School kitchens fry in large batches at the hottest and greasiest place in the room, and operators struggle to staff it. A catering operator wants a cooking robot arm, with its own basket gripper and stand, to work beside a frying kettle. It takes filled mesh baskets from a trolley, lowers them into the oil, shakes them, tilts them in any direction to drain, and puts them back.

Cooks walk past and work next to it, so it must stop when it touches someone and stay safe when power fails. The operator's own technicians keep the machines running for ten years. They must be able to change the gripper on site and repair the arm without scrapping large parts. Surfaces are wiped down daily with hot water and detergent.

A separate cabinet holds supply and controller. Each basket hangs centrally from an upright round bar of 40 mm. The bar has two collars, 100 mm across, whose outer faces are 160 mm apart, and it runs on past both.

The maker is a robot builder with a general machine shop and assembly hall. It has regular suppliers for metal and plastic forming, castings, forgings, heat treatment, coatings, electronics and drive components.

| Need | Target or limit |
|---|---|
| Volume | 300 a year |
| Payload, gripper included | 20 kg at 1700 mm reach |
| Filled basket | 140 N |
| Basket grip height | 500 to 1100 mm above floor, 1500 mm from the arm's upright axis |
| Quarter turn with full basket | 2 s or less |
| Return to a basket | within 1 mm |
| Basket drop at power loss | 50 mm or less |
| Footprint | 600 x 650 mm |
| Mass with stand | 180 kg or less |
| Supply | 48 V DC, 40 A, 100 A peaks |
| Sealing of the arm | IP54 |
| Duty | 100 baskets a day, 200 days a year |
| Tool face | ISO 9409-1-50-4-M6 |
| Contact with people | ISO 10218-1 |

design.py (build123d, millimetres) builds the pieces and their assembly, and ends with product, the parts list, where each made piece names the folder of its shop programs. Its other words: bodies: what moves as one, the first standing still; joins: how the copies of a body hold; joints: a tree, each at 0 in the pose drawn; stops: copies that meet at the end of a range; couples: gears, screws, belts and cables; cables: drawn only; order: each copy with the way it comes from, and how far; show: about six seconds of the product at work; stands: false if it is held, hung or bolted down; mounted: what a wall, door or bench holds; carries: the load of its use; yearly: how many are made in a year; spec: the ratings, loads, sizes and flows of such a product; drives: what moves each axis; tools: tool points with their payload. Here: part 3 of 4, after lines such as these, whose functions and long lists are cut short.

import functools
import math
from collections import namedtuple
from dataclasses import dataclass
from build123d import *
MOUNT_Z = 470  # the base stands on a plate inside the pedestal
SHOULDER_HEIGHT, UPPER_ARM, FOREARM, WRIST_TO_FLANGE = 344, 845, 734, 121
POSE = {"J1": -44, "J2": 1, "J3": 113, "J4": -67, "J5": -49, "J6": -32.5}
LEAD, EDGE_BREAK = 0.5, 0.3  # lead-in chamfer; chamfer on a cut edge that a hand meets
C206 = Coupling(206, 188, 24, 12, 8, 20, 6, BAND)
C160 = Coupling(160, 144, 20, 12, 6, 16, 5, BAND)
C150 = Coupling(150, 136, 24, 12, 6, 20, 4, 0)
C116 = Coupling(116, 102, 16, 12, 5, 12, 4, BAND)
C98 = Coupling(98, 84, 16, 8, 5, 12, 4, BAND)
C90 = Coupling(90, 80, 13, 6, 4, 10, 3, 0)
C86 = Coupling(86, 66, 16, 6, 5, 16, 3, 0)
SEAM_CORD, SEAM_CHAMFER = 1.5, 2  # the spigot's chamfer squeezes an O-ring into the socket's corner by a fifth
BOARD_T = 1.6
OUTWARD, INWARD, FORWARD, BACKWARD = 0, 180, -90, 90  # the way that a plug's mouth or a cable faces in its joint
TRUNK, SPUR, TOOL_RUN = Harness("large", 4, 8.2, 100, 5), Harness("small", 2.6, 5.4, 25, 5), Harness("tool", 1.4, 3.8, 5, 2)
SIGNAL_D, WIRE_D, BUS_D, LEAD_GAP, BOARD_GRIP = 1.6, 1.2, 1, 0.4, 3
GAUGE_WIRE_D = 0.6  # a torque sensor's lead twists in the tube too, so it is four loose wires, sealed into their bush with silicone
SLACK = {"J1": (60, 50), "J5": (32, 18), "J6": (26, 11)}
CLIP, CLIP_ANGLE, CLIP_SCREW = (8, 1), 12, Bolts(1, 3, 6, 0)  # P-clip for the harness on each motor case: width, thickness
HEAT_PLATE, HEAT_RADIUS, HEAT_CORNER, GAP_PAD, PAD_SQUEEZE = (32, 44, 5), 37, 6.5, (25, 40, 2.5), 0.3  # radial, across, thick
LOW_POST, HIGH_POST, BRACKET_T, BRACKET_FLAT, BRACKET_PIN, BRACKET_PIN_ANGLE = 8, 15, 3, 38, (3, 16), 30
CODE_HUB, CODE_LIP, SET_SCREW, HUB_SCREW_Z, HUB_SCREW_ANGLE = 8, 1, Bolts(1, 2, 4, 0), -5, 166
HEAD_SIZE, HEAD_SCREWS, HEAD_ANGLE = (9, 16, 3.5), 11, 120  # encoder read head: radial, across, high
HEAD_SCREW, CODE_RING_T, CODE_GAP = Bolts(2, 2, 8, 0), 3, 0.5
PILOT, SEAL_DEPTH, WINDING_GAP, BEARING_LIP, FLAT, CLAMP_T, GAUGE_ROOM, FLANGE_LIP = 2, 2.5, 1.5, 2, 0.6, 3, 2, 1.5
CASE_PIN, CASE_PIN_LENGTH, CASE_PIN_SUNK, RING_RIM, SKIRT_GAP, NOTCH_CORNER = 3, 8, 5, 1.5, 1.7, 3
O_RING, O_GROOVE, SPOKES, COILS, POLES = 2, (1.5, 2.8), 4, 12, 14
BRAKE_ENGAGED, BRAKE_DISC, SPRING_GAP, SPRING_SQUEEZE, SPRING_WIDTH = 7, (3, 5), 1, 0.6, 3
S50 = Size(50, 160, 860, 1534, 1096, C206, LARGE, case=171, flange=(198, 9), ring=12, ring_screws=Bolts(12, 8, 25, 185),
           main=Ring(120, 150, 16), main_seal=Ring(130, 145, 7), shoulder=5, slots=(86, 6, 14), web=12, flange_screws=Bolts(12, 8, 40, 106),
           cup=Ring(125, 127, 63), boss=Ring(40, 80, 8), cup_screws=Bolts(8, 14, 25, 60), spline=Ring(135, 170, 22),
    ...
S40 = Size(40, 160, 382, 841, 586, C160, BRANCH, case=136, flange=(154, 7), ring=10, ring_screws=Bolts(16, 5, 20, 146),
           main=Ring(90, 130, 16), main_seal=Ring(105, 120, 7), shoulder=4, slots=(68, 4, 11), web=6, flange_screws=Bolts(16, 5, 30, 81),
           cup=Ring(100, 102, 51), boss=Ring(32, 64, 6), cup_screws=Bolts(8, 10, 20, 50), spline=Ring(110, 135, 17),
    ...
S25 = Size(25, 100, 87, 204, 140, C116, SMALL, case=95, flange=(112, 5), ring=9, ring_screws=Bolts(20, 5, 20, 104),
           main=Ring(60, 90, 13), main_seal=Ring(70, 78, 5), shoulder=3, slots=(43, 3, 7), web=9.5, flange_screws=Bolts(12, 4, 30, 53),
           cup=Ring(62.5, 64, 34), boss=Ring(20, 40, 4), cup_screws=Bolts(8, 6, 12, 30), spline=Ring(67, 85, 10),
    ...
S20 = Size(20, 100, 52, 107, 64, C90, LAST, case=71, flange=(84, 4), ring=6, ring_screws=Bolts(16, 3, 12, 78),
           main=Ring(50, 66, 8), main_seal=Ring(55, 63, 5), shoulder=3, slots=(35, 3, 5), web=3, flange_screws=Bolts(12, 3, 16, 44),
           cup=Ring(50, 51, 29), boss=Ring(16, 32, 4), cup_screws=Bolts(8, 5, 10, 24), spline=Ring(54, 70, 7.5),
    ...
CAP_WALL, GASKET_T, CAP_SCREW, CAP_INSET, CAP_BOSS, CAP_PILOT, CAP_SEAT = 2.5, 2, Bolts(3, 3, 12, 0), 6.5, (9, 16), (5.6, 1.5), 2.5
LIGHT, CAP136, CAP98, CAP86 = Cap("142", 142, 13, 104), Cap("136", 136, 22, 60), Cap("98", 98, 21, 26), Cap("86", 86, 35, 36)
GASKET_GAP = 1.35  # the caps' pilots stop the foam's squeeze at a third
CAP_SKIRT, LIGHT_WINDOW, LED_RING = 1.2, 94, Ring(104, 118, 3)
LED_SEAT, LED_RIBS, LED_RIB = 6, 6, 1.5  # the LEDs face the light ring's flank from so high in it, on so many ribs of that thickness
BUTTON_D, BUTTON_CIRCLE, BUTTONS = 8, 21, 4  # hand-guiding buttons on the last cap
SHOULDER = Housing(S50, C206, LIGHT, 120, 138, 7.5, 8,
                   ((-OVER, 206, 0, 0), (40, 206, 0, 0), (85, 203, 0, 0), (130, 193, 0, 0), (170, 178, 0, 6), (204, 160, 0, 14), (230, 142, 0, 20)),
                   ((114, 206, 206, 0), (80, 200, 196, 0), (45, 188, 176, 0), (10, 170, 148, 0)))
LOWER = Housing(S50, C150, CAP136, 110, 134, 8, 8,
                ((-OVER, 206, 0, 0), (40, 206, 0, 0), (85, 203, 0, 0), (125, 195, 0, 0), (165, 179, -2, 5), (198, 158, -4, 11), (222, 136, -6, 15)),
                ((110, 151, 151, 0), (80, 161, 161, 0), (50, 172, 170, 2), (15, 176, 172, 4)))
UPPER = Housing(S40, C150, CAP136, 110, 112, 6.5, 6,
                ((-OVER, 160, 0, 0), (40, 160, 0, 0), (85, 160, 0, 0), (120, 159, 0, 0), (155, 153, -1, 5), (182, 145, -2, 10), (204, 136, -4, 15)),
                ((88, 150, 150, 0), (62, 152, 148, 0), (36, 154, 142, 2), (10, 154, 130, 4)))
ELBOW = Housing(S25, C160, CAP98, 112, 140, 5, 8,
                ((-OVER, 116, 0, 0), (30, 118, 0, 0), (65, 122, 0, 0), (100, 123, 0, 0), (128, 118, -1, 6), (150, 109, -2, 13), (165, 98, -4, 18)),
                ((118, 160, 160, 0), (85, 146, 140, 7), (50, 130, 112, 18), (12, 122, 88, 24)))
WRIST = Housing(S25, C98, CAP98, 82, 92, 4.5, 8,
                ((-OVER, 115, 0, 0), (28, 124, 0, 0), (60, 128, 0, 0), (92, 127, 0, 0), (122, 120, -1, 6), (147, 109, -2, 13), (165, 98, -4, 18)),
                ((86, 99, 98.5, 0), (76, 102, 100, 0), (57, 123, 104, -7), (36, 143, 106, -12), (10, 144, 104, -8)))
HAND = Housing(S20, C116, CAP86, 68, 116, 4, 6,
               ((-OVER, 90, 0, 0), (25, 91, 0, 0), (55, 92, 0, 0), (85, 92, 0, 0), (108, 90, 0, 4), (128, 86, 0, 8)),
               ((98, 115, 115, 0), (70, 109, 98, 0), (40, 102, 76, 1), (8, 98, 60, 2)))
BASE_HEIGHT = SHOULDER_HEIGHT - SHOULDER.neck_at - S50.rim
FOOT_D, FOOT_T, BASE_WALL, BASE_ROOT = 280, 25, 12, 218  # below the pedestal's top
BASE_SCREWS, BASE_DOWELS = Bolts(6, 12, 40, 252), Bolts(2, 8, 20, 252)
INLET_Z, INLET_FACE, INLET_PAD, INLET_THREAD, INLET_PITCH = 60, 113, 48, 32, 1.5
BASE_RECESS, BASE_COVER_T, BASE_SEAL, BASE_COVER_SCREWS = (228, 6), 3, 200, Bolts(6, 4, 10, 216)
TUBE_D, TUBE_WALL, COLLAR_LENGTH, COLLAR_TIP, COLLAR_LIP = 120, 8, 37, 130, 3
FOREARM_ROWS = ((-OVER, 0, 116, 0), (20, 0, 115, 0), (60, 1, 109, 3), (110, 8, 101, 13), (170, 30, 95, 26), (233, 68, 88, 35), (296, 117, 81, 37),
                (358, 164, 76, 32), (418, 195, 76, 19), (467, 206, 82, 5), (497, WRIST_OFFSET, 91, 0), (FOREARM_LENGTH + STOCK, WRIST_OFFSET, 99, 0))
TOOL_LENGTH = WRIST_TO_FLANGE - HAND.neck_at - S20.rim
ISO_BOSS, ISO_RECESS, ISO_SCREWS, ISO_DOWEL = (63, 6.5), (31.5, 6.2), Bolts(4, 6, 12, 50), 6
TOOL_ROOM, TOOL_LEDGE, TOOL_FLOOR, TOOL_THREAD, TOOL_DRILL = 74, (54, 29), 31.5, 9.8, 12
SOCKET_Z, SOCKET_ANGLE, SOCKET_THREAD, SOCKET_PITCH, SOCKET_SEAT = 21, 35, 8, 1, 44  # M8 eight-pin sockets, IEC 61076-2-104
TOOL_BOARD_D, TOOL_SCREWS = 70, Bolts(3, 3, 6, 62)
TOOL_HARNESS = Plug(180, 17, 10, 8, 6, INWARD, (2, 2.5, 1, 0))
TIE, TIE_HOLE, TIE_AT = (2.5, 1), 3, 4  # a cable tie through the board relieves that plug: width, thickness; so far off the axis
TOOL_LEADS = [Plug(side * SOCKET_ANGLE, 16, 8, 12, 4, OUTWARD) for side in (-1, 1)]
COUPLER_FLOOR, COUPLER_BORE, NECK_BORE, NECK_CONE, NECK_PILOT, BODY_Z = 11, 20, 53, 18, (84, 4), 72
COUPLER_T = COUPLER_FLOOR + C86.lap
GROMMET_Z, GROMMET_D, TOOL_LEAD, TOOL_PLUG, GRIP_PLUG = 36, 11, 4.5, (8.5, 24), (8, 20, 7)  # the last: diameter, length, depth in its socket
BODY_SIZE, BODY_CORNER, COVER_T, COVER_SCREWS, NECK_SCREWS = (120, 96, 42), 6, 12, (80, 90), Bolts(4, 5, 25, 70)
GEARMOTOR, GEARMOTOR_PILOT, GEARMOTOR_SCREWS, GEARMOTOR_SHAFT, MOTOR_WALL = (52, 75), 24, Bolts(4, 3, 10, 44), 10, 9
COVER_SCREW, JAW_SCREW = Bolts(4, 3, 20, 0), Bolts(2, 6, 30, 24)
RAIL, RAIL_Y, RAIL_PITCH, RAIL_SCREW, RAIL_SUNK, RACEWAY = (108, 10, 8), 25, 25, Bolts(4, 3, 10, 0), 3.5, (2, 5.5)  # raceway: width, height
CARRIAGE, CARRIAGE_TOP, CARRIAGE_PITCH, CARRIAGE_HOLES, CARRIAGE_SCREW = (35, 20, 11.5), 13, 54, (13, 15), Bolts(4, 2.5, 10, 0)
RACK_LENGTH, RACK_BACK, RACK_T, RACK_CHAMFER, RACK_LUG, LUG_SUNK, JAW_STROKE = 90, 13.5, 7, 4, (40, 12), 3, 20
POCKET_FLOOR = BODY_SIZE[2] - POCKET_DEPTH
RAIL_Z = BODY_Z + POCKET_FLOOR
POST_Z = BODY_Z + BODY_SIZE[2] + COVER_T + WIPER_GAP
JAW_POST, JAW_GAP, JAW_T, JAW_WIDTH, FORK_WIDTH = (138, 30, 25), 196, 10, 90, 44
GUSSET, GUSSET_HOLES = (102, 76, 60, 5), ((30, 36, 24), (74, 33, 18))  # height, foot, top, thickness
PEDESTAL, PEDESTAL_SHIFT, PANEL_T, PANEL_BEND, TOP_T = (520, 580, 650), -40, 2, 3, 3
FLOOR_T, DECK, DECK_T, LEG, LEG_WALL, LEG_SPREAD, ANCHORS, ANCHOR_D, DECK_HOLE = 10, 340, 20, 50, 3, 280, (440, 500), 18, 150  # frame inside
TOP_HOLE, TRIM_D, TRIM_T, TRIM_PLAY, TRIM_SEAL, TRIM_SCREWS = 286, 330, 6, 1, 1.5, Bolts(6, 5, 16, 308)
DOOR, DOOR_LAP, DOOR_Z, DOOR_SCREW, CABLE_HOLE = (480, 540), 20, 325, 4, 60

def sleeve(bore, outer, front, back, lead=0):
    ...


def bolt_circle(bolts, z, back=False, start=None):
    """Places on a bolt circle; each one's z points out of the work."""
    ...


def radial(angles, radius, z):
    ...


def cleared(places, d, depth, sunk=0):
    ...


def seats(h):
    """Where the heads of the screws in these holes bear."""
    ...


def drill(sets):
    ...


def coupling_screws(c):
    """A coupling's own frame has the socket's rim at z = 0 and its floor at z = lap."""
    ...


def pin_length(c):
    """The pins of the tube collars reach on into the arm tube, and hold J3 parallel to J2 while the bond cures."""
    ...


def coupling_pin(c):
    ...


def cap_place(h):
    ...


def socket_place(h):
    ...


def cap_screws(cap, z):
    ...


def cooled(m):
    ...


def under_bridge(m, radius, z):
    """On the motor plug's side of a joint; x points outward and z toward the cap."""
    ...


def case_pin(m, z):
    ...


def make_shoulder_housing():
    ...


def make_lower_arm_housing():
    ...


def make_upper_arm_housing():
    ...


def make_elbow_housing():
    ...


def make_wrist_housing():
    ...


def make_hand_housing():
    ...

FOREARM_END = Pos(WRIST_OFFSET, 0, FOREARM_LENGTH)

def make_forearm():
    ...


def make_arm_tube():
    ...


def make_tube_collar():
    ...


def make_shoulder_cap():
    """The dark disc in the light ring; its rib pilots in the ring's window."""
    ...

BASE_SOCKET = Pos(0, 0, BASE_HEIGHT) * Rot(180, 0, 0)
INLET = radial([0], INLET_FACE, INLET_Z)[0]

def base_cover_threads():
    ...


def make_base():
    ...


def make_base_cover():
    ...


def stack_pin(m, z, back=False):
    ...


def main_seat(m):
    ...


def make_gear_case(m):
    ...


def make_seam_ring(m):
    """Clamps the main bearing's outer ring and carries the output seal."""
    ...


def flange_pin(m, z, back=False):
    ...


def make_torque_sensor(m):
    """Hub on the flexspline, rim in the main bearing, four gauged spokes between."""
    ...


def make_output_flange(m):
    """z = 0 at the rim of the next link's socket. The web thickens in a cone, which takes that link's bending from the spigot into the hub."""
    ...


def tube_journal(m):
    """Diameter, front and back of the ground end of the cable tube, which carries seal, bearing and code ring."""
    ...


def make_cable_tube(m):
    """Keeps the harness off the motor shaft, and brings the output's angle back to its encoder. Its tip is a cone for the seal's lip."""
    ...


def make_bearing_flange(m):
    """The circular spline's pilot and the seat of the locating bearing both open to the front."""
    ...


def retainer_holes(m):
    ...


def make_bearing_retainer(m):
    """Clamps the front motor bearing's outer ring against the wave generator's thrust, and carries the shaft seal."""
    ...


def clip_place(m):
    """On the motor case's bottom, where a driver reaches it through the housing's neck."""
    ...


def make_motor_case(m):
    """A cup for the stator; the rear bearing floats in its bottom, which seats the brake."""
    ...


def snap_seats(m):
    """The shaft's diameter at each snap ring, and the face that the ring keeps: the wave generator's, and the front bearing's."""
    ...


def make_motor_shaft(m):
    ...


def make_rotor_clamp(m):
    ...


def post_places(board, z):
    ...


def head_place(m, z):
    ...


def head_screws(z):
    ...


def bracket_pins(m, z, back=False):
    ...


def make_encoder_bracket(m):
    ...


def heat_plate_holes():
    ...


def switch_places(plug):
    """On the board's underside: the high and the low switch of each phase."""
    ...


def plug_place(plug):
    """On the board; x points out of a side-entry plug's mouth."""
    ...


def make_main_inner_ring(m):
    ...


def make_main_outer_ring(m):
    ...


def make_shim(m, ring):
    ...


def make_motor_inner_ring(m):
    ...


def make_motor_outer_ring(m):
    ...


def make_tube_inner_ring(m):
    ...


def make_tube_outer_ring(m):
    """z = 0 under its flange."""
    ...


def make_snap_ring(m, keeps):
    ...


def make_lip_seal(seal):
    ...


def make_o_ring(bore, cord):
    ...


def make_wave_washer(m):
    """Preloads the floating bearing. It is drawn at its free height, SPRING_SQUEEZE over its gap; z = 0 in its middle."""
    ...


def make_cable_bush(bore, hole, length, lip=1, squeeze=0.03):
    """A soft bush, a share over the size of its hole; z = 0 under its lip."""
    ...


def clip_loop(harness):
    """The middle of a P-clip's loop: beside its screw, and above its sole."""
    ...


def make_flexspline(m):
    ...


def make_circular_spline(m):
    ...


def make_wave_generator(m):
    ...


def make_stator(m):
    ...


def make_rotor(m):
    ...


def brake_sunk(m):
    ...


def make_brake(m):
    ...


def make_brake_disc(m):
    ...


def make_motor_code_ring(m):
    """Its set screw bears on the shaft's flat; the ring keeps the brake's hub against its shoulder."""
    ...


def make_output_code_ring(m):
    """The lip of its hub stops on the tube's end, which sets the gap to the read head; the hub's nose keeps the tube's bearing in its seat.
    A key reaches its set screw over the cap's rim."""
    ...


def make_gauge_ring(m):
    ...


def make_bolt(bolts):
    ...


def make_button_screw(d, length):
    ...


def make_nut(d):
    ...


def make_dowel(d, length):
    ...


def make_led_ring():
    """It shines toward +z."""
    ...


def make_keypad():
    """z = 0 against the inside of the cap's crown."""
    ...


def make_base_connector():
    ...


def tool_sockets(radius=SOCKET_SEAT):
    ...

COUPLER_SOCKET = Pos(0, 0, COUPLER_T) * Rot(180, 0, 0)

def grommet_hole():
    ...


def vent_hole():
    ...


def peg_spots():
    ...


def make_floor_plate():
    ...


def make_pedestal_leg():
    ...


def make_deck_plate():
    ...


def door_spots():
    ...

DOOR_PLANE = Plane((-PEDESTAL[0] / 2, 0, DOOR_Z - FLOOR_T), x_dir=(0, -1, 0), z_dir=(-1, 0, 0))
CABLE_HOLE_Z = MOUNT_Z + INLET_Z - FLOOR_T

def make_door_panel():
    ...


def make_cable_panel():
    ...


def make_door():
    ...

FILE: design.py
def top_sheet_holes():
    return [cleared(bolt_circle(TRIM_SCREWS, TOP_T), TRIM_SCREWS.d, TOP_T)]


def make_top_sheet():
    with BuildPart() as part:
        with BuildSketch():
            with Locations((0, PEDESTAL_SHIFT)):
                RectangleRounded(*PEDESTAL[:2], PANEL_T)
            Circle(TOP_HOLE / 2, mode=Mode.SUBTRACT)
        extrude(amount=TOP_T)
        chamfer([edge for face in part.faces().filter_by(Axis.Z) for edge in face.outer_wire().edges()], EDGE_BREAK)
        drill(top_sheet_holes())
    return part.part


def make_base_collar():
    """One of two halves, which come off with the arm in place and are set to the base by the play in their holes."""
    with BuildPart() as part:
        with BuildSketch():
            Circle(TRIM_D / 2)
            Circle(C206.skin / 2 + TRIM_PLAY, mode=Mode.SUBTRACT)
            with PolarLocations(TRIM_SCREWS.circle / 2, TRIM_SCREWS.count, start_angle=180 / TRIM_SCREWS.count):
                Circle(TRIM_SCREWS.d / 2 + TRIM_PLAY, mode=Mode.SUBTRACT)
            with Locations((0, TRIM_PLAY / 4)):
                Rectangle(TRIM_D + 2, TRIM_D, align=(Align.CENTER, Align.MAX), mode=Mode.SUBTRACT)
        extrude(amount=TRIM_T)
    return part.part


def make_collar_seal():
    with BuildPart() as part:
        revolve(sleeve(C206.skin, C206.skin + 2 * TRIM_SEAL, TRIM_T, 0), Axis.Z)
    return part.part


# ================================================================ where everything stands
HOUSINGS = {"J1": SHOULDER, "J2": LOWER, "J3": UPPER, "J4": ELBOW, "J5": WRIST, "J6": HAND}
CASE, OUT = {}, {}  # each cartridge's frame, and that of its output side
CASE["J1"] = Plane((0, 0, MOUNT_Z + SHOULDER_HEIGHT - SHOULDER.neck_at), x_dir=(0, 1, 0), z_dir=(0, 0, -1)).location
STAND = Rot(0, 0, -POSE["J1"])
BASE = STAND * Pos(0, 0, MOUNT_Z) * Rot(0, 0, -90)
OUT["J1"] = BASE * Pos(0, 0, BASE_HEIGHT + S50.rim) * Rot(180, 0, 0)
OUT["J2"] = CASE["J1"] * socket_place(SHOULDER) * Pos(0, 0, -S50.rim)
CASE["J2"] = OUT["J2"] * Rot(0, 0, POSE["J2"])
CASE["J3"] = CASE["J2"] * Pos(UPPER_ARM, 0, 0) * Rot(0, 0, 180)
OUT["J3"] = CASE["J3"] * Rot(0, 0, POSE["J3"])
CASE["J4"] = OUT["J3"] * Pos(0, 0, S40.rim) * socket_place(ELBOW).inverse()
OUT["J4"] = CASE["J4"] * Rot(0, 0, POSE["J4"])
FORE = OUT["J4"] * Pos(0, 0, S25.rim)
CASE["J5"] = FORE * FOREARM_END * socket_place(WRIST).inverse()
OUT["J5"] = CASE["J5"] * Rot(0, 0, POSE["J5"])
CASE["J6"] = OUT["J5"] * Pos(0, 0, S25.rim) * socket_place(HAND).inverse()
OUT["J6"] = CASE["J6"] * Rot(0, 0, POSE["J6"])
TOOL = OUT["J6"] * Pos(0, 0, S20.rim)
GRIP = TOOL * Pos(0, 0, TOOL_LENGTH)
NECK = {j: CASE[j] * socket_place(h) for j, h in HOUSINGS.items()}
RIM = {j: CASE[j] * cap_place(h) for j, h in HOUSINGS.items()}
CAP = {j: place * Pos(0, 0, GASKET_GAP) for j, place in RIM.items()}
ARM_TUBE = NECK["J2"] * Pos(0, 0, C150.lap - COLLAR_LIP) * Rot(180, 0, 0)
LEGS = STAND * Pos(0, PEDESTAL_SHIFT, 0)
DOOR_AT = LEGS * Pos(0, 0, FLOOR_T) * DOOR_PLANE.location
JAWS = (GRIP, GRIP * Rot(0, 0, 180))  # upper, lower
JAW_PLATE = Plane((JAW_GAP / 2, 0, 0), x_dir=(0, 0, 1), z_dir=(1, 0, 0)).location
GUSSETS = [Plane((JAW_GAP / 2, y, POST_Z + JAW_POST[2]), x_dir=(-1, 0, 0), z_dir=(0, 1, 0)).location
           for y in (RAIL_Y - JAW_POST[1] / 2, RAIL_Y + JAW_POST[1] / 2 - GUSSET[3])]
COUPLINGS = {"J1": (C206, BASE * BASE_SOCKET), "J2": (C206, NECK["J1"]), "lower": (C150, NECK["J2"]), "upper": (C150, NECK["J3"]),
             "J3": (C160, NECK["J4"]),
             "J4": (C116, FORE), "wrist": (C98, NECK["J5"]), "J5": (C116, NECK["J6"]), "J6": (C90, TOOL), "gripper": (C86, GRIP * COUPLER_SOCKET)}
TOOL_BOARD = TOOL * Pos(0, 0, TOOL_LEDGE[1]) * Rot(180, 0, 0)
GRIP_BODY = GRIP * Pos(0, 0, BODY_Z)
GRIP_MOTOR = GRIP_BODY * Pos(0, 0, POCKET_FLOOR - MOTOR_WALL)
RAILS = [jaw * Pos(0, RAIL_Y, RAIL_Z) for jaw in JAWS]
RACKS = [rail * Pos(JAW_STROKE / 2, 0, CARRIAGE_TOP) for rail in RAILS]
POSTS = [jaw * Pos(JAW_GAP / 2, RAIL_Y, POST_Z) for jaw in JAWS]
GRIP_COVER = GRIP_BODY * Pos(0, 0, BODY_SIZE[2])
GROMMET = GRIP * Pos(0, 0, COUPLER_T) * grommet_hole()[0].places[0]
CABLE_EXIT = LEGS * radial([-90], PEDESTAL[1] / 2, FLOOR_T + CABLE_HOLE_Z)[0]
DECK_AT = BASE * Pos(0, 0, -DECK_T)
LINKS = {"J1": ("shoulder", "base"), "J2": ("upper arm", "shoulder"), "J3": ("upper arm", "elbow"),
         "J4": ("elbow", "forearm"), "J5": ("forearm", "wrist"), "J6": ("wrist", "hand")}  # the link with the case, the link on the output
SIGNALS = ("Brake", "Motor encoder", "Output encoder")
CONNECTORS = {"Harness": "Outer harness", "Motor": "Motor", "Signal": "Brake", "Upright harness": "Inner harness", "Upright signal": "Torque"}


def up(z):
    return Pos(0, 0, z)


def board_place(m):
    return up(m.z_board) * Rot(180, 0, 0)

@functools.cache
def joint_places(m):
    """For each piece of a joint: what carries it (case, rotor or output), and its places."""
    plugs = lambda *names: [board_place(m) * plug_place(m.board.plugs[n]) for n in names]
    bearings, flip = [up(m.z_front), up(m.z_rear - m.bearing.width)], Rot(180, 0, 0)
    rear_head, retainer = head_place(m, m.z_bracket - BRACKET_T) * flip, up(m.z_plate - SEAL_DEPTH)
    tube_bearing = up(m.z_bracket - BRACKET_T) * flip
    case = {
        "Gear case": [up(0)], "Seam ring": [up(m.ring)], "Output seal": [up(m.ring)], "Main outer ring": [up(0)], "O-ring": [up(m.z_cup - O_RING)],
        "Ring screw": bolt_circle(m.ring_screws, m.ring - m.ring_screws.d), "Case pin": case_pin(m, -m.flange[1] - CASE_PIN_SUNK),
        "Circular spline": [up(m.z_spline)], "Spline screw": bolt_circle(m.spline_screws, m.z_case - m.plate, back=True),
        "Bearing flange": [up(m.z_plate)], "Shaft seal": [retainer * up(-m.seal.width) * flip], "Motor outer ring": bearings,
        "Bearing retainer": [retainer], "Retainer screw": [retainer * p for p in seats(*retainer_holes(m))],
        "Harness clip": [clip_place(m)], "Clip screw": [clip_place(m) * up(CLIP[1])],
        "Wave washer": [up(m.z_brake + BEARING_LIP + SPRING_GAP / 2)], "Outer shim": [up(-main_seat(m))],
        "Stack pin": stack_pin(m, m.z_case - m.plate), "Bracket pin": bracket_pins(m, m.z_bracket - BRACKET_T),
        "Board grip": [board_place(m) * Rot(0, 0, -m.board.plugs["Inner harness"].angle) * up(BOARD_T)],
        "Motor case": [up(m.z_case)], "Stator": [up(m.z_stator)], "Brake": [up(m.z_brake)],
        "Brake screw": bolt_circle(m.brake_screws, m.z_posts + brake_sunk(m), back=True, start=0),
        "Short standoff": post_places(m.board, m.z_posts), "Encoder bracket": [up(m.z_bracket)], "Tube outer ring": [tube_bearing],
        "Motor read head": [head_place(m, m.z_bracket)], "Output read head": [rear_head],
        "Head screw": [rear_head * p for p in head_screws(HEAD_SIZE[2] - 2)],
        "Long standoff": post_places(m.board, m.z_bracket - BRACKET_T), "Drive board": [board_place(m)],
        "Board screw": post_places(m.board, m.z_board - BOARD_T),
        "Upright harness socket": plugs("Inner harness"), "Upright harness plug": plugs("Inner harness"),
        "Harness socket": plugs("Outer harness"), "Harness plug": plugs("Outer harness"),
        "Motor socket": plugs("Motor"), "Motor plug": plugs("Motor"), "Signal socket": plugs(*SIGNALS), "Signal plug": plugs(*SIGNALS),
        "Upright signal socket": plugs("Torque", "Cap"), "Upright signal plug": plugs("Torque")}
    if cooled(m):
        plate = under_bridge(m, HEAT_RADIUS, m.z_heat)
        case |= {"Heat plate": [plate], "Heat screw": [plate * p for p in heat_plate_holes()[0].places],
                 "Gap pad": [plate * up(HEAT_PLATE[2])], "Bridge transistor": [board_place(m) * p for p in switch_places(m.board.plugs["Motor"])]}
    rotor = {
        "Motor shaft": [up(m.z_spline)], "Wave generator": [up(m.z_spline)], "Rotor": [up(m.z_rotor)], "Rotor clamp": [up(m.z_rotor - m.rotor.width)],
        "Motor inner ring": bearings, "Brake disc": [up(m.z_brake)], "Motor code ring": [up(m.z_shaft_end + CODE_RING_T)],
        "Tube seal": [up(m.z_shaft_end) * flip], **{f"{keeps} snap ring": [up(z)] for keeps, (_, z) in snap_seats(m).items()},
        "Rotor set screw": radial([0], m.hub_seat / 2 - FLAT + SET_SCREW.length, m.z_shaft_end + CODE_RING_T / 2)}
    output = {
        "Flexspline": [up(m.z_cup)], "Cup screw": bolt_circle(m.cup_screws, m.z_cup - m.boss.width, back=True), "Torque sensor": [up(-PILOT)],
        "Gauge ring": [up(-PILOT - GAUGE_ROOM)], "Main inner ring": [up(0)], "Output flange": [up(m.rim)],
        "Flange screw": bolt_circle(m.flange_screws, m.z_floor),
        "Cable tube": [up(m.z_floor)], "Output code ring": [up(m.z_code)], "Tube inner ring": [tube_bearing],
        "Lead bush": [Pos(-m.gauge_lead, 0, m.z_floor)], "Inner shim": [up(-main_seat(m))], "Flange pin": flange_pin(m, -PILOT - CASE_PIN_SUNK),
        "Hub set screw": radial([HUB_SCREW_ANGLE], tube_journal(m)[0] / 2 + SET_SCREW.length, m.z_code + HUB_SCREW_Z)}
    return {role: (side, places) for side, group in (("case", case), ("rotor", rotor), ("output", output)) for role, places in group.items()}


COMMON = ("Case pin", "Flange pin", "Bracket pin", "Short standoff", "Long standoff", "Motor read head", "Output read head", "Head screw",
          "Board screw", "Signal socket", "Signal plug", "Upright signal socket", "Upright signal plug", "Rotor set screw", "Hub set screw",
          "Heat plate", "Heat screw", "Gap pad", "Bridge transistor", "Lead bush", "Retainer screw", "Clip screw")
BY_BOARD = ("Drive board", "Board grip")
BY_FAMILY = ("Harness socket", "Harness plug", "Harness clip", "Motor socket", "Motor plug")
BY_HARNESS = ("Upright harness socket", "Upright harness plug")
ANY_ANGLE = ("Output code ring", "Hub set screw")  # fixed with the screw toward the low side of the rim; the joint's zero is taught


def piece_name(role, m):
    kinds = ((BY_BOARD, m.board.name), (BY_FAMILY, m.board.family), (BY_HARNESS, m.board.inner.name))
    return role if role in COMMON else f"{role} {next((kind for roles, kind in kinds if role in roles), m.size)}"


PLACES, COPIES = {}, {}  # a piece's places in the arm; the copies' names by joint or coupling, and role


def enter(owner, role, name, places):
    before = len(PLACES.setdefault(name, []))
    PLACES[name] += places
    COPIES[owner, role] = [f"{name}-{before + k + 1}" for k in range(len(places))]


for joint, shell in HOUSINGS.items():
    for role, (side, places) in joint_places(shell.size).items():
        carrier = OUT if side == "output" and role not in ANY_ANGLE else CASE
        enter(joint, role, piece_name(role, shell.size), [carrier[joint] * p for p in places])
    enter(joint, "Cap", "Light ring" if shell.cap is LIGHT else f"Cap {shell.cap.name}", [CAP[joint]])
    enter(joint, "Gasket", f"Gasket {shell.cap.name}", [RIM[joint]])
    enter(joint, "Cap screw", "Cap screw", [CAP[joint] * p for p in cap_screws(shell.cap, CAP_SEAT)])
    if shell.cap in (LIGHT, CAP86):
        enter(joint, "Cap plug", "Upright signal plug", [CASE[joint] * joint_places(shell.size)["Upright signal socket"][1][-1]])
for seam, (coupling, frame) in COUPLINGS.items():
    enter(seam, "Coupling screw", f"Coupling screw M{coupling.d}x{coupling.length}", [frame * p for p in coupling_screws(coupling)])
    enter(seam, "Clocking pin", f"Clocking pin {coupling.pin}x{pin_length(coupling)}", [frame * p for p in coupling_pin(coupling)])
    enter(seam, "Seam seal", f"Seam seal {coupling.spigot}", [frame * up(coupling.lap - SEAM_CORD / 2)])
    if coupling.band:
        enter(seam, "Band", "Base band" if seam == "J1" else f"Band {coupling.skin}", [frame * Rot(0, 0, 180)])


def fitted(name, piece):
    return [place * piece for place in PLACES[name]]


def point(frame, *local):
    return [round(v, 2) for v in (frame * Pos(*local or (0, 0, 0))).position]


def way(frame, *local):
    return [round(v, 6) for v in (frame * Pos(*local or (0, 0, 1))).position - frame.position]


# ================================================================ cable ways: (link, frame) with the frame's x along the cable and y across the bundle
def station(frame, radius, angle, z, heading):
    return frame * Rot(0, 0, angle) * Pos(radius, 0, z) * Rot(0, heading, 0)


def reverse(route):
    return [(link, frame * Rot(0, 180, 0)) for link, frame in route[::-1]]


def mouth(plug, z_board):
    """Radius, angle and height at which a lead leaves its plug."""
    if plug.facing == BACKWARD:
        return plug.radius, plug.angle, z_board - BOARD_T - plug.height
    return plug.radius + plug.length / 2 * (-1 if plug.facing == INWARD else 1), plug.angle, z_board - BOARD_T - plug.height / 2


def through_joint(j, plug="Inner harness", off=0, side=0):
    """From an upright plug in an arch to the board's grip, and through the tube to its mouth; off and side: where it lies in them."""
    m, (case, out) = HOUSINGS[j].size, LINKS[j]
    r, angle, z = mouth(m.board.plugs[plug], m.z_board)
    twist = ((CASE[j].inverse() * OUT[j]).orientation.Z + side - angle + 180) % 360 - 180
    fixed = ((r, angle, z, BACKWARD), ((r + off) / 2, angle, z - (r - off) / 2, INWARD), (off, angle, z, FORWARD),
             (off, angle, m.z_code, FORWARD), (off, angle + twist / 2, m.z_code / 2, FORWARD))
    return [*[(case, station(CASE[j], *s)) for s in fixed], (out, station(OUT[j], off, side, m.z_floor + 2, FORWARD))]


def slack_turns(j):
    """From the tube's mouth outward, twice round, and back toward the axis; they wind and unwind as the joint turns."""
    m, (radius, rise) = HOUSINGS[j].size, SLACK[j]
    bend = 4 * m.board.inner.core
    curl = (radius ** 2 - bend ** 2) / (2 * radius)
    meet = math.degrees(math.atan2(curl, bend))
    arcs = ((Pos(bend, curl), curl, -90, meet, 2), (Pos(), radius, meet, 720 - meet, 8), (Pos(bend, -curl), curl, -meet, 90, 2))
    flat = [centre * Rot(0, 0, start + (end - start) * k / count) * Pos(r, 0) * Rot(0, 0, 90) for centre, r, start, end, count in arcs
            for k in range(count)] + [Pos(bend, 0) * Rot(0, 0, 180)]
    return [(LINKS[j][1], OUT[j] * up(m.z_floor + 2 + bend + rise * k / (len(flat) - 1)) * frame) for k, frame in enumerate(flat)]


def with_slack(j):
    """Through the joint and its slack turns, and on along the axis."""
    m = HOUSINGS[j].size
    onward = station(OUT[j], 0, 0, m.z_floor + 2 + 8 * m.board.inner.core + SLACK[j][1], FORWARD)
    return [*through_joint(j), *slack_turns(j), (LINKS[j][1], onward)]


def into_neck(j):
    """From the side-entry plug past the brake to the clip, and from there in a free bend behind the spline screws toward the middle of the neck."""
    h = HOUSINGS[j]
    m, run = h.size, h.size.board.outer
    r, angle, z = mouth(m.board.plugs["Outer harness"], m.z_board)
    x, y, clip = (clip_place(m) * Pos(0, *clip_loop(run))).position
    knee, bend, beside = 3.4 * run.core, 6 * run.core, (m.brake.outer + run.bundle) / 2
    lean = math.atan2(beside - r - knee, m.z_posts - z - knee)
    level = min(max(-h.neck_at, clip + CLIP[0] / 2 + bend), m.z_case - m.plate - m.spline_screws.d - run.bundle)
    aim = -math.degrees(math.atan2(y, h.neck_length - h.coupling.lap - x))
    fixed = ((r, angle, z, OUTWARD), (r + knee * math.cos(lean), angle, z + knee * (1 - math.sin(lean)), FORWARD + math.degrees(lean)),
             (beside, angle, m.z_posts, FORWARD + math.degrees(lean) / 2))
    free = ((0, aim, clip - CLIP[0] / 2, FORWARD), (0, aim, level - bend, FORWARD), (bend, aim, level, OUTWARD))
    return [(LINKS[j][0], station(frame, *s)) for frame, stations in ((CASE[j], fixed), (CASE[j] * Pos(x, y), free)) for s in stations]


def through_neck(j):
    """The same, and on into a long link."""
    return [*into_neck(j), (LINKS[j][0], station(NECK[j], 0, 0, 0, BACKWARD))]


def cable(route, d, finish, lane=0, layer=0):
    through, across, side = [], None, 1
    for link, frame in route:
        now = Vector(way(frame, 0, 1, 0))
        side, across = -side if across is not None and now.dot(across) < 0 else side, now
        through.append([link, point(frame, 0, side * lane, side * layer), way(frame, 1, 0, 0)])
    return {"d": d, "finish": finish, "through": through}


def harness(route, run):
    """The two cores lie together in the middle, the CAN pair on one side of them, stop channels and release supply on the other."""
    core, lane, layer = (run.core + 0.1) / 2, BUS_D + 0.1, (run.core + BUS_D + 0.1) / 2
    thin = (("green", -0.5, 1), ("yellow", 0.5, 1), ("grey", -1, -1), ("white", 1, -1), ("blue", 0, -1))
    return [cable(route, run.core, "red plastic", core), cable(route, run.core, "black plastic", -core),
            *[cable(route, BUS_D, f"{colour} plastic", k * lane, side * layer) for colour, k, side in thin[:run.signals]]]


def wires(route, colours=("white", "black")):
    return [cable(route, WIRE_D, f"{colour} plastic", (k - (len(colours) - 1) / 2) * (WIRE_D + 0.2)) for k, colour in enumerate(colours)]


def joint_leads(j):
    m, (case, out) = HOUSINGS[j].size, LINKS[j]
    inside = lambda *stations: [(case, station(CASE[j], *s)) for s in stations]
    at = {name: mouth(plug, m.z_board) for name, plug in m.board.plugs.items()}
    d, winding, (r, angle, z) = m.board.phase, m.z_stator - m.stator.width, at["Motor"]
    bend, level = 3.2 * d, m.z_brake + d / 2 + LEAD_GAP
    run = m.phase_radius + 2 * bend
    phases = inside((m.phase_radius, angle, winding, BACKWARD), (m.phase_radius + bend, angle, level, OUTWARD), (run, angle, level - bend, BACKWARD),
                    (r + bend, angle, z + bend, BACKWARD), (r, angle, z, INWARD))
    leads = [cable(phases, d, f"{colour} plastic", k * (d + LEAD_GAP)) for k, colour in enumerate(("brown", "blue", "yellow"), -1)]
    bend = 3.8 * SIGNAL_D
    r, angle, z = at["Brake"]
    run, coil = max(m.brake.outer / 2, r) + bend, m.z_brake - BRAKE_DISC[1] - 5
    leads += wires(inside((m.brake.outer / 2, angle, coil, OUTWARD), (run, angle, coil - run + m.brake.outer / 2, BACKWARD),
                          (r + bend, angle, z + bend, BACKWARD), (r, angle, z, INWARD)))
    for name, head in (("Motor encoder", m.z_bracket + HEAD_SIZE[2] / 2), ("Output encoder", m.z_bracket - BRACKET_T - HEAD_SIZE[2] / 2)):
        r, angle, z = at[name]
        leads.append(cable(inside((m.head_radius + HEAD_SIZE[0] / 2, angle, head, OUTWARD), (r, angle, head, OUTWARD),
                                  (r + bend, angle, head - bend, BACKWARD), (r + bend, angle, z + bend, BACKWARD), (r, angle, z, INWARD)),
                           SIGNAL_D, "grey plastic"))
    gauge, wall, floor = m.gauge_lead, m.lead_radius, m.z_floor + 2
    turning = (((gauge + wall) / 2, 180, floor + (gauge - wall) / 2, OUTWARD), (gauge, 180, floor, BACKWARD),
               (gauge, 180, 1 - PILOT - GAUGE_ROOM, BACKWARD))
    sensor = through_joint(j, "Torque", wall, 180) + [(out, station(OUT[j], *s)) for s in turning]
    off = (SIGNAL_D - GAUGE_WIRE_D) / 2
    return leads + [cable(sensor, GAUGE_WIRE_D, "orange plastic", *lie) for lie in ((off, 0), (0, off), (-off, 0), (0, -off))]


def cap_leads(j, radius, z, heading, *colours):
    """From the board's cap socket to a place in the cap."""
    m, link = HOUSINGS[j].size, LINKS[j][0]
    plug = m.board.plugs["Cap"]
    return wires([(link, station(CASE[j], *mouth(plug, m.z_board), BACKWARD)), (link, station(CAP[j], radius, plug.angle, z, heading))], colours)


def all_cables():
    inlet = [("base", station(BASE, *s)) for s in ((INLET_Z, 0, INLET_Z, OUTWARD), (INLET_FACE - 18, 0, INLET_Z, OUTWARD))]
    forearm = [("forearm", station(FORE, x, 0, z, FORWARD + slope)) for z, x, _, slope in FOREARM_ROWS[3::2]]
    tie = (TIE_AT, TOOL_HARNESS.angle, TOOL_LEDGE[1] - BOARD_T - TOOL_RUN.bundle / 2)
    tool = [("hand", station(TOOL, *spot, OUTWARD)) for spot in (tie, mouth(TOOL_HARNESS, TOOL_LEDGE[1]))]
    over, grommet, plug_end = SOCKET_SEAT + TOOL_PLUG[0], TOOL_LENGTH + GROMMET_Z, GEARMOTOR[0] / 2 + GRIP_PLUG[1] - GRIP_PLUG[2]
    gripper = ((over, SOCKET_Z + TOOL_PLUG[1], FORWARD), (over, grommet - over + plug_end, FORWARD), (plug_end, grommet, INWARD))
    return [
        *harness(with_slack("J1") + inlet, TRUNK),
        *harness(into_neck("J1") + reverse(through_joint("J2")), TRUNK),
        *harness(through_neck("J2") + reverse(through_neck("J3")), TRUNK),
        *harness(through_joint("J3") + reverse(into_neck("J4")), SPUR),
        *harness(through_joint("J4") + forearm + reverse(into_neck("J5")), SPUR),
        *harness(with_slack("J5") + reverse(into_neck("J6")), SPUR),
        *harness(through_joint("J6") + slack_turns("J6") + tool, TOOL_RUN),
        *[lead for j in HOUSINGS for lead in joint_leads(j)],
        *cap_leads("J1", LED_RING.bore / 2, LED_SEAT - LED_RING.width / 2, OUTWARD, "red", "white", "black"),
        *cap_leads("J6", BUTTON_CIRCLE / 2, CAP86.height - CAP_WALL - 2, FORWARD, "white", "black"),
        *[cable([("hand", station(TOOL, *mouth(plug, TOOL_LEDGE[1]), OUTWARD)),
                 ("hand", station(TOOL, SOCKET_SEAT - 8, plug.angle, SOCKET_Z, OUTWARD))], 3, "grey plastic") for plug in TOOL_LEADS],
        cable([("hand", station(TOOL, r, -SOCKET_ANGLE, z, heading)) for r, z, heading in gripper], TOOL_LEAD, "black rubber")]


# ================================================================ order of assembly
HOUSING_COPY = {"J1": "Shoulder housing-1", "J2": "Lower arm housing-1", "J3": "Upper arm housing-1", "J4": "Elbow housing-1",
                "J5": "Wrist housing-1", "J6": "Hand housing-1"}


def named(owner, *roles):
    return [name for role in roles for name in COPIES.get((owner, role), [])]


def several(name, count, first=1):
    return [f"{name}-{k}" for k in range(first, first + count)]


def put(names, frame=None, travel=0):
    """Comes in along the frame's z; from the other side if travel is negative."""
    step = {"put": [names] if isinstance(names, str) else names}
    return step | {"from": way(frame, 0, 0, math.copysign(1, travel)), "travel": abs(travel)} if travel else step


def group(name, *steps):
    return {"group": name, "steps": list(steps)}


def plug_in(name, frame, plug):
    """Straight down into an upright socket; else over the middle of the board, down in front of the socket, and in."""
    if plug.facing == BACKWARD:
        return put(name, frame, 80)
    over = [] if plug.facing == INWARD else [way(frame, 0, 0, plug.height + 3), way(frame, -plug.length, 0, 0)]
    return {"put": [name], "path": [way(frame, 0.28 * plug.length, 0, 0), *over, way(frame, 0, 0, 80)]}


def place_of(name):
    piece, _, number = name.rpartition("-")
    return PLACES[piece][int(number) - 1]


def threaded(j, kind="Upright harness"):
    """A finished lead's upright plug is drawn from the output through the tube and the board's hole, and then pushed into its socket."""
    (name,), plug = named(j, f"{kind} plug"), HOUSINGS[j].size.board.plugs[CONNECTORS[kind]]
    frame = place_of(name)
    return {"put": [name], "path": [way(frame, 0, 0, plug.height), way(frame, -plug.radius, 0, 0), way(frame, 0, 0, -300)]}


def joint_steps(j, *last):
    """Builds the cartridge, and sets it into its housing."""
    m, far, clip = HOUSINGS[j].size, 280, place_of(*named(j, "Harness clip"))
    first = lambda role: put(named(j, role))
    front = lambda *roles: put(named(j, *roles) or f"@{j} {roles[0]}", CASE[j], far)
    back = lambda *roles: put(named(j, *roles) or f"@{j} {roles[0]}", CASE[j], -far)
    fore_bearing, rear_bearing = map(list, zip(named(j, "Motor inner ring"), named(j, "Motor outer ring")))
    cooling = [back(role) for role in ("Heat plate", "Heat screw", "Gap pad") if cooled(m)]
    return [
        group(f"{j} rotor", first("Motor shaft"), back("Rotor"), back("Rotor clamp"), put(rear_bearing, CASE[j], -far)),
        group(f"{j} bearing flange", first("Bearing flange"), put(fore_bearing, CASE[j], far)),
        group(f"{j} retainer", first("Bearing retainer"), front("Shaft seal")),
        # The flange is pressed on by its bearing's inner ring. The wave generator's seat must then run within 0.02 of the spline's pilot.
        group(f"{j} motor", first("Motor case"), front("Wave washer"), front("Stator"), front("rotor"), front("bearing flange"),
              front("Bearing snap ring"), front("retainer"), front("Retainer screw"), front("Wave generator"), front("Generator snap ring")),
        # The main bearing is pressed on while the sensor lies on an anvil, before the flexspline is fitted.
        group(f"{j} sensor", first("Torque sensor"), front("Inner shim"), front("Main inner ring", "Main outer ring"), front("Flange pin"),
              front("Gauge ring"), back("Flexspline"), back("Cup screw")),
        group(f"{j} bracket", first("Encoder bracket"), back("Tube inner ring", "Tube outer ring"), front("Motor read head"),
              back("Output read head"), back("Head screw")),
        # The circular spline goes over the still round cup; the wave generator comes last, turned slowly as the motor enters.
        group(f"{j} cartridge", first("Gear case"), back("Stack pin"), back("O-ring"), front("Outer shim"), front("sensor"), back("Circular spline"),
              back("motor"), back("Spline screw"), back("Brake", "Brake disc"), back("Brake screw"), back("Motor code ring"),
              *radially(j, "Rotor set screw", 80), back("Bracket pin"), back("Short standoff")),
        group(f"{j} seam ring", first("Seam ring"), front("Output seal")),
        group(f"{j} output", first("Output flange"), back("Cable tube"), *radially(j, "Clocking pin")),
        group(f"{j} board", first("Drive board"), *[front("Bridge transistor")] * cooled(m), back(*[f"{kind} socket" for kind in CONNECTORS])),
        # The torque sensor's plug passes the output flange as that goes on. The tube's seal follows the tube, in view and over a fitting sleeve.
        group(j, put(HOUSING_COPY[j]), front("Case pin"), front("cartridge"), front("seam ring"), front("Ring screw"), front("output"),
              front("Flange screw"), front("Lead bush"), back("Tube seal"), back("bracket"), back("Long standoff"), back("Output code ring"),
              *radially(j, "Hub set screw", 80), *cooling, back("board"), back("Board screw"), threaded(j, "Upright signal"),
              *[plug_in(name, place_of(name), m.board.plugs[CONNECTORS.get(kind, kind)]) for kind in ("Harness", "Motor", "Signal", "Cap")
                for name in named(j, f"{kind} plug")],
              {"put": named(j, "Harness clip"), "path": [way(clip, 0, 0, CLIP[0]), way(clip, *(clip.inverse() * NECK[j]).position)]},
              *radially(j, "Clip screw", 120), *last)]


def radially(seam, role, travel=30):
    return [put(name, place_of(name), travel) for name in named(seam, role)]


def couple_steps(seam, what, travel):
    """O-ring first. The spigot goes into the socket (travel negative) or the socket over the spigot; then screws and band."""
    band = [{"put": named(seam, "Band"), "in_place": "wound"}] if COUPLINGS[seam][0].band else []
    return [*[put(names, COUPLINGS[seam][1], travel) for names in (named(seam, "Seam seal"), what)], *radially(seam, "Coupling screw"), *band]


def cap_steps(j):
    cap = f"@{j} cap" if named(j, "Cap plug") else named(j, "Cap")
    return [put(named(j, "Gasket"), CAP[j], 60), put(cap, CAP[j], 60), put(named(j, "Cap screw"), CAP[j], 50)]


def rail_steps(k):
    """The carriages are pushed to each end of the rail in turn, to bare its screws."""
    carriages, screws = several("Jaw carriage", 2, first=2 * k + 1), several("Rail screw", RAIL_SCREW.count, first=RAIL_SCREW.count * k + 1)
    return [put([f"Jaw rail-{k + 1}", *carriages], GRIP, 30),
            put(screws[::2], GRIP, 40), put(screws[1::2], GRIP, 40) | {"aside": {name: way(RAILS[k], -JAW_STROKE, 0, 0) for name in carriages}}]


def gripper_steps():
    """The gripper is finished and tested on the bench, and goes on the arm as one."""
    post = lambda k: JAWS[k] * JAW_PLATE
    return [
        group("upper jaw", put("Upper jaw plate-1"), put("Jaw post-1", post(0), -30), put(several("Jaw peg", len(peg_spots())), post(0), -140)),
        group("lower jaw", put("Lower jaw plate-1"), put("Jaw post-2", post(1), -30), put(several("Jaw gusset", 2), post(1), -140)),
        group("gripper neck", put("Gripper neck-1"), *radially("gripper", "Clocking pin"), put("Grommet-1", GROMMET, 40)),
        group("gripper", put("Gripper body-1"), put(several("Cover pin", 2), GRIP, 40), put("Vent-1", GRIP_BODY * vent_hole()[0].places[0], 20),
              put(["Gearmotor-1", "Gearmotor shaft-1"], GRIP, -60), put(several("Gearmotor screw", GEARMOTOR_SCREWS.count), GRIP, 50),
              put("Neck seal-1", GRIP, -80), put("@gripper neck", GRIP, -80), put(several("Neck screw", NECK_SCREWS.count), GRIP, 70),
              *rail_steps(0), *rail_steps(1), *[put(f"{name}-1", GRIP, 30) for name in ("Pinion", "Pinion washer", "Pinion screw")],
              put(several("Jaw rack", 2), GRIP, 30),
              put(several("Carriage screw", 4 * CARRIAGE_SCREW.count), GRIP, 30), put("Cover seal-1", GRIP, 30), put("Gripper cover-1", GRIP, 30),
              put(several("Cover screw", COVER_SCREW.count), GRIP, 40), put(several("Jaw wiper", 2), GRIP, 20),
              put("@upper jaw", GRIP, 120), put("@lower jaw", GRIP, 120), put(several("Jaw screw", 2 * JAW_SCREW.count), GRIP, 100)),
        put("Tool dowel-1", GRIP, 20), put("Gripper coupler-1", GRIP, 20), put(several("Tool screw", ISO_SCREWS.count), GRIP, 40),
        *couple_steps("gripper", "@gripper", -60), put("Gripper plug-1", GROMMET, 30), put("Tool plug-1", TOOL * tool_sockets()[0], 20)]


def all_steps():
    return [
        put("Floor plate-1"), put(several("Pedestal leg", 4), STAND, 50), put("Deck plate-1", STAND, 50),
        group("door panel", put("Door panel-1"), put(several("Door nut", 6), DOOR_AT, -20)), put("@door panel", STAND, 700),
        group("top sheet", put("Top sheet-1"), put(several("Collar nut", TRIM_SCREWS.count), STAND, -20)), put("Cable panel-1", STAND, 700),
        put("@top sheet", STAND, 50), put("Panel grommet-1", CABLE_EXIT, 20), put(several("Base dowel", 2), STAND, 250),
        group("base", put("Base-1"), put("Base connector-1", BASE * INLET, 50), put("Base seal-1", STAND, -20),
              put("Base cover-1", STAND, -20), put(several("Base cover screw", BASE_COVER_SCREWS.count), STAND, -20)), put("@base", STAND, 250),
        put(several("Base screw", BASE_SCREWS.count), STAND, 250),
        put("Door-1", DOOR_AT, 30), put(several("Door screw", 6), DOOR_AT, 30), put("Collar seal-1", STAND, 60),
        *[put(f"Base collar-{k}", STAND * Rot(-90, 0, 0), travel) for k, travel in ((1, 120), (2, -120))],
        put(several("Collar screw", TRIM_SCREWS.count), STAND, 60),
        *joint_steps("J1", threaded("J1")), *couple_steps("J1", "@J1", -60),
        *joint_steps("J2", threaded("J2")), *couple_steps("J2", "@J2", -60),
        group("upper arm tube", put("Arm tube-1"), put("Tube collar-1", NECK["J2"], 80), put("Tube collar-2", NECK["J3"], 80),
              *radially("lower", "Clocking pin"), *radially("upper", "Clocking pin")), *couple_steps("lower", "@upper arm tube", -60),
        *joint_steps("J3"), *couple_steps("upper", "@J3", 60),
        *joint_steps("J4"), threaded("J3"), *couple_steps("J3", "@J4", 60),
        *joint_steps("J5"), group("forearm", put("Forearm-1"), *radially("wrist", "Clocking pin"), *couple_steps("wrist", "@J5", 60)),
        threaded("J4"), *couple_steps("J4", "@forearm", 60),
        *joint_steps("J6"), threaded("J5"), *couple_steps("J5", "@J6", 60),
        group("tool board", put("Tool board-1"), put(["Tool harness socket-1", *several("Tool lead socket", 2)], TOOL_BOARD, 20),
              plug_in("Tool harness plug-1", TOOL_BOARD * plug_place(TOOL_HARNESS), TOOL_HARNESS), put("Harness tie-1") | {"in_place": "tied"},
              *[plug_in(f"Tool lead plug-{k + 1}", TOOL_BOARD * plug_place(plug), plug) for k, plug in enumerate(TOOL_LEADS)]),
        group("tool flange", put("Tool flange-1"), put("@tool board", TOOL, -50), put(several("Tool board screw", TOOL_SCREWS.count), TOOL, -50),
              *[put(f"Tool socket-{k + 1}", TOOL * p, 20) for k, p in enumerate(tool_sockets())]),
        threaded("J6"), *couple_steps("J6", "@tool flange", 60),
        *[put(named(j, "Board grip"), CASE[j], -80) for j in HOUSINGS],
        group("J1 cap", put("Light ring-1"), put("Shoulder cap-1", CAP["J1"], 20), put("LED ring-1", CAP["J1"], -30)),
        group("J6 cap", put("Cap 86-1"), put("Keypad-1", CAP["J6"], -50)),
        *[step for j in HOUSINGS for step in cap_steps(j)],
        *gripper_steps(),
        put("Socket blank-1", TOOL * tool_sockets()[1], 20)]


if __name__ == "__main__":
    assembly = Compound(children=[
        LEGS * make_floor_plate(),  # Floor plate-1
        *[STAND * up(FLOOR_T) * p * make_pedestal_leg() for p in GridLocations(LEG_SPREAD, LEG_SPREAD, 2, 2)],  # Pedestal leg
        DECK_AT * make_deck_plate(),  # Deck plate-1
        LEGS * up(FLOOR_T) * make_door_panel(),  # Door panel-1
        LEGS * up(FLOOR_T) * Rot(0, 0, 180) * make_cable_panel(),  # Cable panel-1
        STAND * up(PEDESTAL[2] - TOP_T) * make_top_sheet(),  # Top sheet-1
        DOOR_AT * make_door(),  # Door-1
        *[DOOR_AT * Pos(*spot, PANEL_T) * make_button_screw(DOOR_SCREW, 8) for spot in door_spots()],  # Door screw
        *[DOOR_AT * Pos(*spot, -PANEL_T) * Rot(180, 0, 0) * make_nut(DOOR_SCREW) for spot in door_spots()],  # Door nut
        CABLE_EXIT * make_cable_bush(CABLE_HOLE - 16, CABLE_HOLE, 6, lip=3),  # Panel grommet-1
        *[STAND * up(PEDESTAL[2]) * Rot(0, 0, side) * make_base_collar() for side in (0, 180)],  # Base collar
        *[STAND * p * make_nut(TRIM_SCREWS.d) for p in bolt_circle(TRIM_SCREWS, PEDESTAL[2] - TOP_T, back=True)],  # Collar nut
        *[STAND * p * make_button_screw(TRIM_SCREWS.d, TRIM_SCREWS.length) for p in bolt_circle(TRIM_SCREWS, PEDESTAL[2] + TRIM_T)],  # Collar screw
        STAND * up(PEDESTAL[2]) * make_collar_seal(),  # Collar seal-1
        BASE * make_base(),  # Base-1
        BASE * up(BASE_RECESS[1] + O_GROOVE[0] - O_RING / 2) * make_o_ring(BASE_SEAL, O_RING),  # Base seal-1
        BASE * up(BASE_RECESS[1] - BASE_COVER_T) * make_base_cover(),  # Base cover-1
        *[BASE * p * up(BASE_COVER_T) * make_button_screw(*BASE_COVER_SCREWS[1:3]) for p in base_cover_threads()[0].places],  # Base cover screw
        BASE * INLET * make_base_connector(),  # Base connector-1
        *[BASE * p * make_bolt(BASE_SCREWS) for p in bolt_circle(BASE_SCREWS, FOOT_T - 1)],  # Base screw
        *[BASE * p * make_dowel(BASE_DOWELS.d, BASE_DOWELS.length) for p in bolt_circle(BASE_DOWELS, -BASE_DOWELS.length / 2, start=0)],  # Base dowel
        CASE["J1"] * make_shoulder_housing(),  # Shoulder housing-1
        CAP["J1"] * up(LIGHT.height) * make_shoulder_cap(),  # Shoulder cap-1
        CAP["J1"] * up(LED_SEAT) * make_led_ring(),  # LED ring-1
        CASE["J2"] * make_lower_arm_housing(),  # Lower arm housing-1
        *[NECK[j] * make_tube_collar() for j in ("J2", "J3")],  # Tube collar
        ARM_TUBE * make_arm_tube(),  # Arm tube-1
        CASE["J3"] * make_upper_arm_housing(),  # Upper arm housing-1
        CASE["J4"] * make_elbow_housing(),  # Elbow housing-1
        FORE * make_forearm(),  # Forearm-1
        CASE["J5"] * make_wrist_housing(),  # Wrist housing-1
        CASE["J6"] * make_hand_housing(),  # Hand housing-1
        CAP["J6"] * up(CAP86.height - CAP_WALL) * make_keypad(),  # Keypad-1

        *fitted("Gear case 50", make_gear_case(S50)),  # Gear case 50
        *fitted("Seam ring 50", make_seam_ring(S50)),  # Seam ring 50
        *fitted("Torque sensor 50", make_torque_sensor(S50)),  # Torque sensor 50
        *fitted("Output flange 50", make_output_flange(S50)),  # Output flange 50
        *fitted("Cable tube 50", make_cable_tube(S50)),  # Cable tube 50
        *fitted("Bearing flange 50", make_bearing_flange(S50)),  # Bearing flange 50
        *fitted("Bearing retainer 50", make_bearing_retainer(S50)),  # Bearing retainer 50
        *fitted("Motor case 50", make_motor_case(S50)),  # Motor case 50
        *fitted("Motor shaft 50", make_motor_shaft(S50)),  # Motor shaft 50
        *fitted("Rotor clamp 50", make_rotor_clamp(S50)),  # Rotor clamp 50
        *fitted("Encoder bracket 50", make_encoder_bracket(S50)),  # Encoder bracket 50
        *fitted("Main inner ring 50", make_main_inner_ring(S50)),  # Main inner ring 50
        *fitted("Main outer ring 50", make_main_outer_ring(S50)),  # Main outer ring 50
        *fitted("Inner shim 50", make_shim(S50, "Inner")),  # Inner shim 50
        *fitted("Outer shim 50", make_shim(S50, "Outer")),  # Outer shim 50
        *fitted("Stack pin 50", make_dowel(*S50.stack_pin)),  # Stack pin 50
        *fitted("Motor inner ring 50", make_motor_inner_ring(S50)),  # Motor inner ring 50
        *fitted("Motor outer ring 50", make_motor_outer_ring(S50)),  # Motor outer ring 50
        *fitted("Output seal 50", make_lip_seal(S50.main_seal)),  # Output seal 50
        *fitted("Shaft seal 50", make_lip_seal(S50.seal)),  # Shaft seal 50
        *fitted("O-ring 50", make_o_ring(S50.case - 2 * O_GROOVE[0], O_RING)),  # O-ring 50
        *fitted("Flexspline 50", make_flexspline(S50)),  # Flexspline 50
        *fitted("Circular spline 50", make_circular_spline(S50)),  # Circular spline 50
        *fitted("Wave generator 50", make_wave_generator(S50)),  # Wave generator 50
        *fitted("Stator 50", make_stator(S50)),  # Stator 50
        *fitted("Rotor 50", make_rotor(S50)),  # Rotor 50
        *fitted("Brake 50", make_brake(S50)),  # Brake 50
        *fitted("Brake disc 50", make_brake_disc(S50)),  # Brake disc 50
        *fitted("Motor code ring 50", make_motor_code_ring(S50)),  # Motor code ring 50
        *fitted("Output code ring 50", make_output_code_ring(S50)),  # Output code ring 50
        *fitted("Tube inner ring 50", make_tube_inner_ring(S50)),  # Tube inner ring 50
        *fitted("Tube outer ring 50", make_tube_outer_ring(S50)),  # Tube outer ring 50
        *fitted("Gauge ring 50", make_gauge_ring(S50)),  # Gauge ring 50
        *fitted("Tube seal 50", make_lip_seal(S50.tube_seal)),  # Tube seal 50
        *fitted("Wave washer 50", make_wave_washer(S50)),  # Wave washer 50
        *fitted("Bearing snap ring 50", make_snap_ring(S50, "Bearing")),  # Bearing snap ring 50
        *fitted("Generator snap ring 50", make_snap_ring(S50, "Generator")),  # Generator snap ring 50
        *fitted("Ring screw 50", make_bolt(S50.ring_screws)),  # Ring screw 50
        *fitted("Spline screw 50", make_bolt(S50.spline_screws)),  # Spline screw 50
        *fitted("Cup screw 50", make_bolt(S50.cup_screws)),  # Cup screw 50
        *fitted("Flange screw 50", make_bolt(S50.flange_screws)),  # Flange screw 50
        *fitted("Brake screw 50", make_bolt(S50.brake_screws)),  # Brake screw 50
        *fitted("Gear case 40", make_gear_case(S40)),  # Gear case 40
        *fitted("Seam ring 40", make_seam_ring(S40)),  # Seam ring 40
        *fitted("Torque sensor 40", make_torque_sensor(S40)),  # Torque sensor 40
        *fitted("Output flange 40", make_output_flange(S40)),  # Output flange 40
        *fitted("Cable tube 40", make_cable_tube(S40)),  # Cable tube 40
        *fitted("Bearing flange 40", make_bearing_flange(S40)),  # Bearing flange 40
        *fitted("Bearing retainer 40", make_bearing_retainer(S40)),  # Bearing retainer 40
        *fitted("Motor case 40", make_motor_case(S40)),  # Motor case 40
        *fitted("Motor shaft 40", make_motor_shaft(S40)),  # Motor shaft 40
        *fitted("Rotor clamp 40", make_rotor_clamp(S40)),  # Rotor clamp 40
        *fitted("Encoder bracket 40", make_encoder_bracket(S40)),  # Encoder bracket 40
        *fitted("Main inner ring 40", make_main_inner_ring(S40)),  # Main inner ring 40
        *fitted("Main outer ring 40", make_main_outer_ring(S40)),  # Main outer ring 40
        *fitted("Inner shim 40", make_shim(S40, "Inner")),  # Inner shim 40
        *fitted("Outer shim 40", make_shim(S40, "Outer")),  # Outer shim 40
        *fitted("Stack pin 40", make_dowel(*S40.stack_pin)),  # Stack pin 40
        *fitted("Motor inner ring 40", make_motor_inner_ring(S40)),  # Motor inner ring 40
        *fitted("Motor outer ring 40", make_motor_outer_ring(S40)),  # Motor outer ring 40
        *fitted("Output seal 40", make_lip_seal(S40.main_seal)),  # Output seal 40
        *fitted("Shaft seal 40", make_lip_seal(S40.seal)),  # Shaft seal 40
        *fitted("O-ring 40", make_o_ring(S40.case - 2 * O_GROOVE[0], O_RING)),  # O-ring 40
        *fitted("Flexspline 40", make_flexspline(S40)),  # Flexspline 40
        *fitted("Circular spline 40", make_circular_spline(S40)),  # Circular spline 40
        *fitted("Wave generator 40", make_wave_generator(S40)),  # Wave generator 40
        *fitted("Stator 40", make_stator(S40)),  # Stator 40
        *fitted("Rotor 40", make_rotor(S40)),  # Rotor 40
        *fitted("Brake 40", make_brake(S40)),  # Brake 40
        *fitted("Brake disc 40", make_brake_disc(S40)),  # Brake disc 40
        *fitted("Motor code ring 40", make_motor_code_ring(S40)),  # Motor code ring 40
        *fitted("Output code ring 40", make_output_code_ring(S40)),  # Output code ring 40
        *fitted("Tube inner ring 40", make_tube_inner_ring(S40)),  # Tube inner ring 40
        *fitted("Tube outer ring 40", make_tube_outer_ring(S40)),  # Tube outer ring 40
        *fitted("Gauge ring 40", make_gauge_ring(S40)),  # Gauge ring 40
        *fitted("Tube seal 40", make_lip_seal(S40.tube_seal)),  # Tube seal 40
        *fitted("Wave washer 40", make_wave_washer(S40)),  # Wave washer 40
        *fitted("Bearing snap ring 40", make_snap_ring(S40, "Bearing")),  # Bearing snap ring 40
        *fitted("Generator snap ring 40", make_snap_ring(S40, "Generator")),  # Generator snap ring 40
        *fitted("Ring screw 40", make_bolt(S40.ring_screws)),  # Ring screw 40
        *fitted("Spline screw 40", make_bolt(S40.spline_screws)),  # Spline screw 40
        *fitted("Cup screw 40", make_bolt(S40.cup_screws)),  # Cup screw 40
        *fitted("Flange screw 40", make_bolt(S40.flange_screws)),  # Flange screw 40
        *fitted("Brake screw 40", make_bolt(S40.brake_screws)),  # Brake screw 40
        *fitted("Gear case 25", make_gear_case(S25)),  # Gear case 25
        *fitted("Seam ring 25", make_seam_ring(S25)),  # Seam ring 25
        *fitted("Torque sensor 25", make_torque_sensor(S25)),  # Torque sensor 25
        *fitted("Output flange 25", make_output_flange(S25)),  # Output flange 25
        *fitted("Cable tube 25", make_cable_tube(S25)),  # Cable tube 25
        *fitted("Bearing flange 25", make_bearing_flange(S25)),  # Bearing flange 25
        *fitted("Bearing retainer 25", make_bearing_retainer(S25)),  # Bearing retainer 25
        *fitted("Motor case 25", make_motor_case(S25)),  # Motor case 25
        *fitted("Motor shaft 25", make_motor_shaft(S25)),  # Motor shaft 25
        *fitted("Rotor clamp 25", make_rotor_clamp(S25)),  # Rotor clamp 25
        *fitted("Encoder bracket 25", make_encoder_bracket(S25)),  # Encoder bracket 25
        *fitted("Main inner ring 25", make_main_inner_ring(S25)),  # Main inner ring 25
        *fitted("Main outer ring 25", make_main_outer_ring(S25)),  # Main outer ring 25
        *fitted("Inner shim 25", make_shim(S25, "Inner")),  # Inner shim 25
        *fitted("Outer shim 25", make_shim(S25, "Outer")),  # Outer shim 25
        *fitted("Stack pin 25", make_dowel(*S25.stack_pin)),  # Stack pin 25
        *fitted("Motor inner ring 25", make_motor_inner_ring(S25)),  # Motor inner ring 25
        *fitted("Motor outer ring 25", make_motor_outer_ring(S25)),  # Motor outer ring 25
        *fitted("Output seal 25", make_lip_seal(S25.main_seal)),  # Output seal 25
        *fitted("Shaft seal 25", make_lip_seal(S25.seal)),  # Shaft seal 25
        *fitted("O-ring 25", make_o_ring(S25.case - 2 * O_GROOVE[0], O_RING)),  # O-ring 25
        *fitted("Flexspline 25", make_flexspline(S25)),  # Flexspline 25
        *fitted("Circular spline 25", make_circular_spline(S25)),  # Circular spline 25
        *fitted("Wave generator 25", make_wave_generator(S25)),  # Wave generator 25
        *fitted("Stator 25", make_stator(S25)),  # Stator 25
        *fitted("Rotor 25", make_rotor(S25)),  # Rotor 25
        *fitted("Brake 25", make_brake(S25)),  # Brake 25
        *fitted("Brake disc 25", make_brake_disc(S25)),  # Brake disc 25
        *fitted("Motor code ring 25", make_motor_code_ring(S25)),  # Motor code ring 25
        *fitted("Output code ring 25", make_output_code_ring(S25)),  # Output code ring 25
        *fitted("Tube inner ring 25", make_tube_inner_ring(S25)),  # Tube inner ring 25
        *fitted("Tube outer ring 25", make_tube_outer_ring(S25)),  # Tube outer ring 25
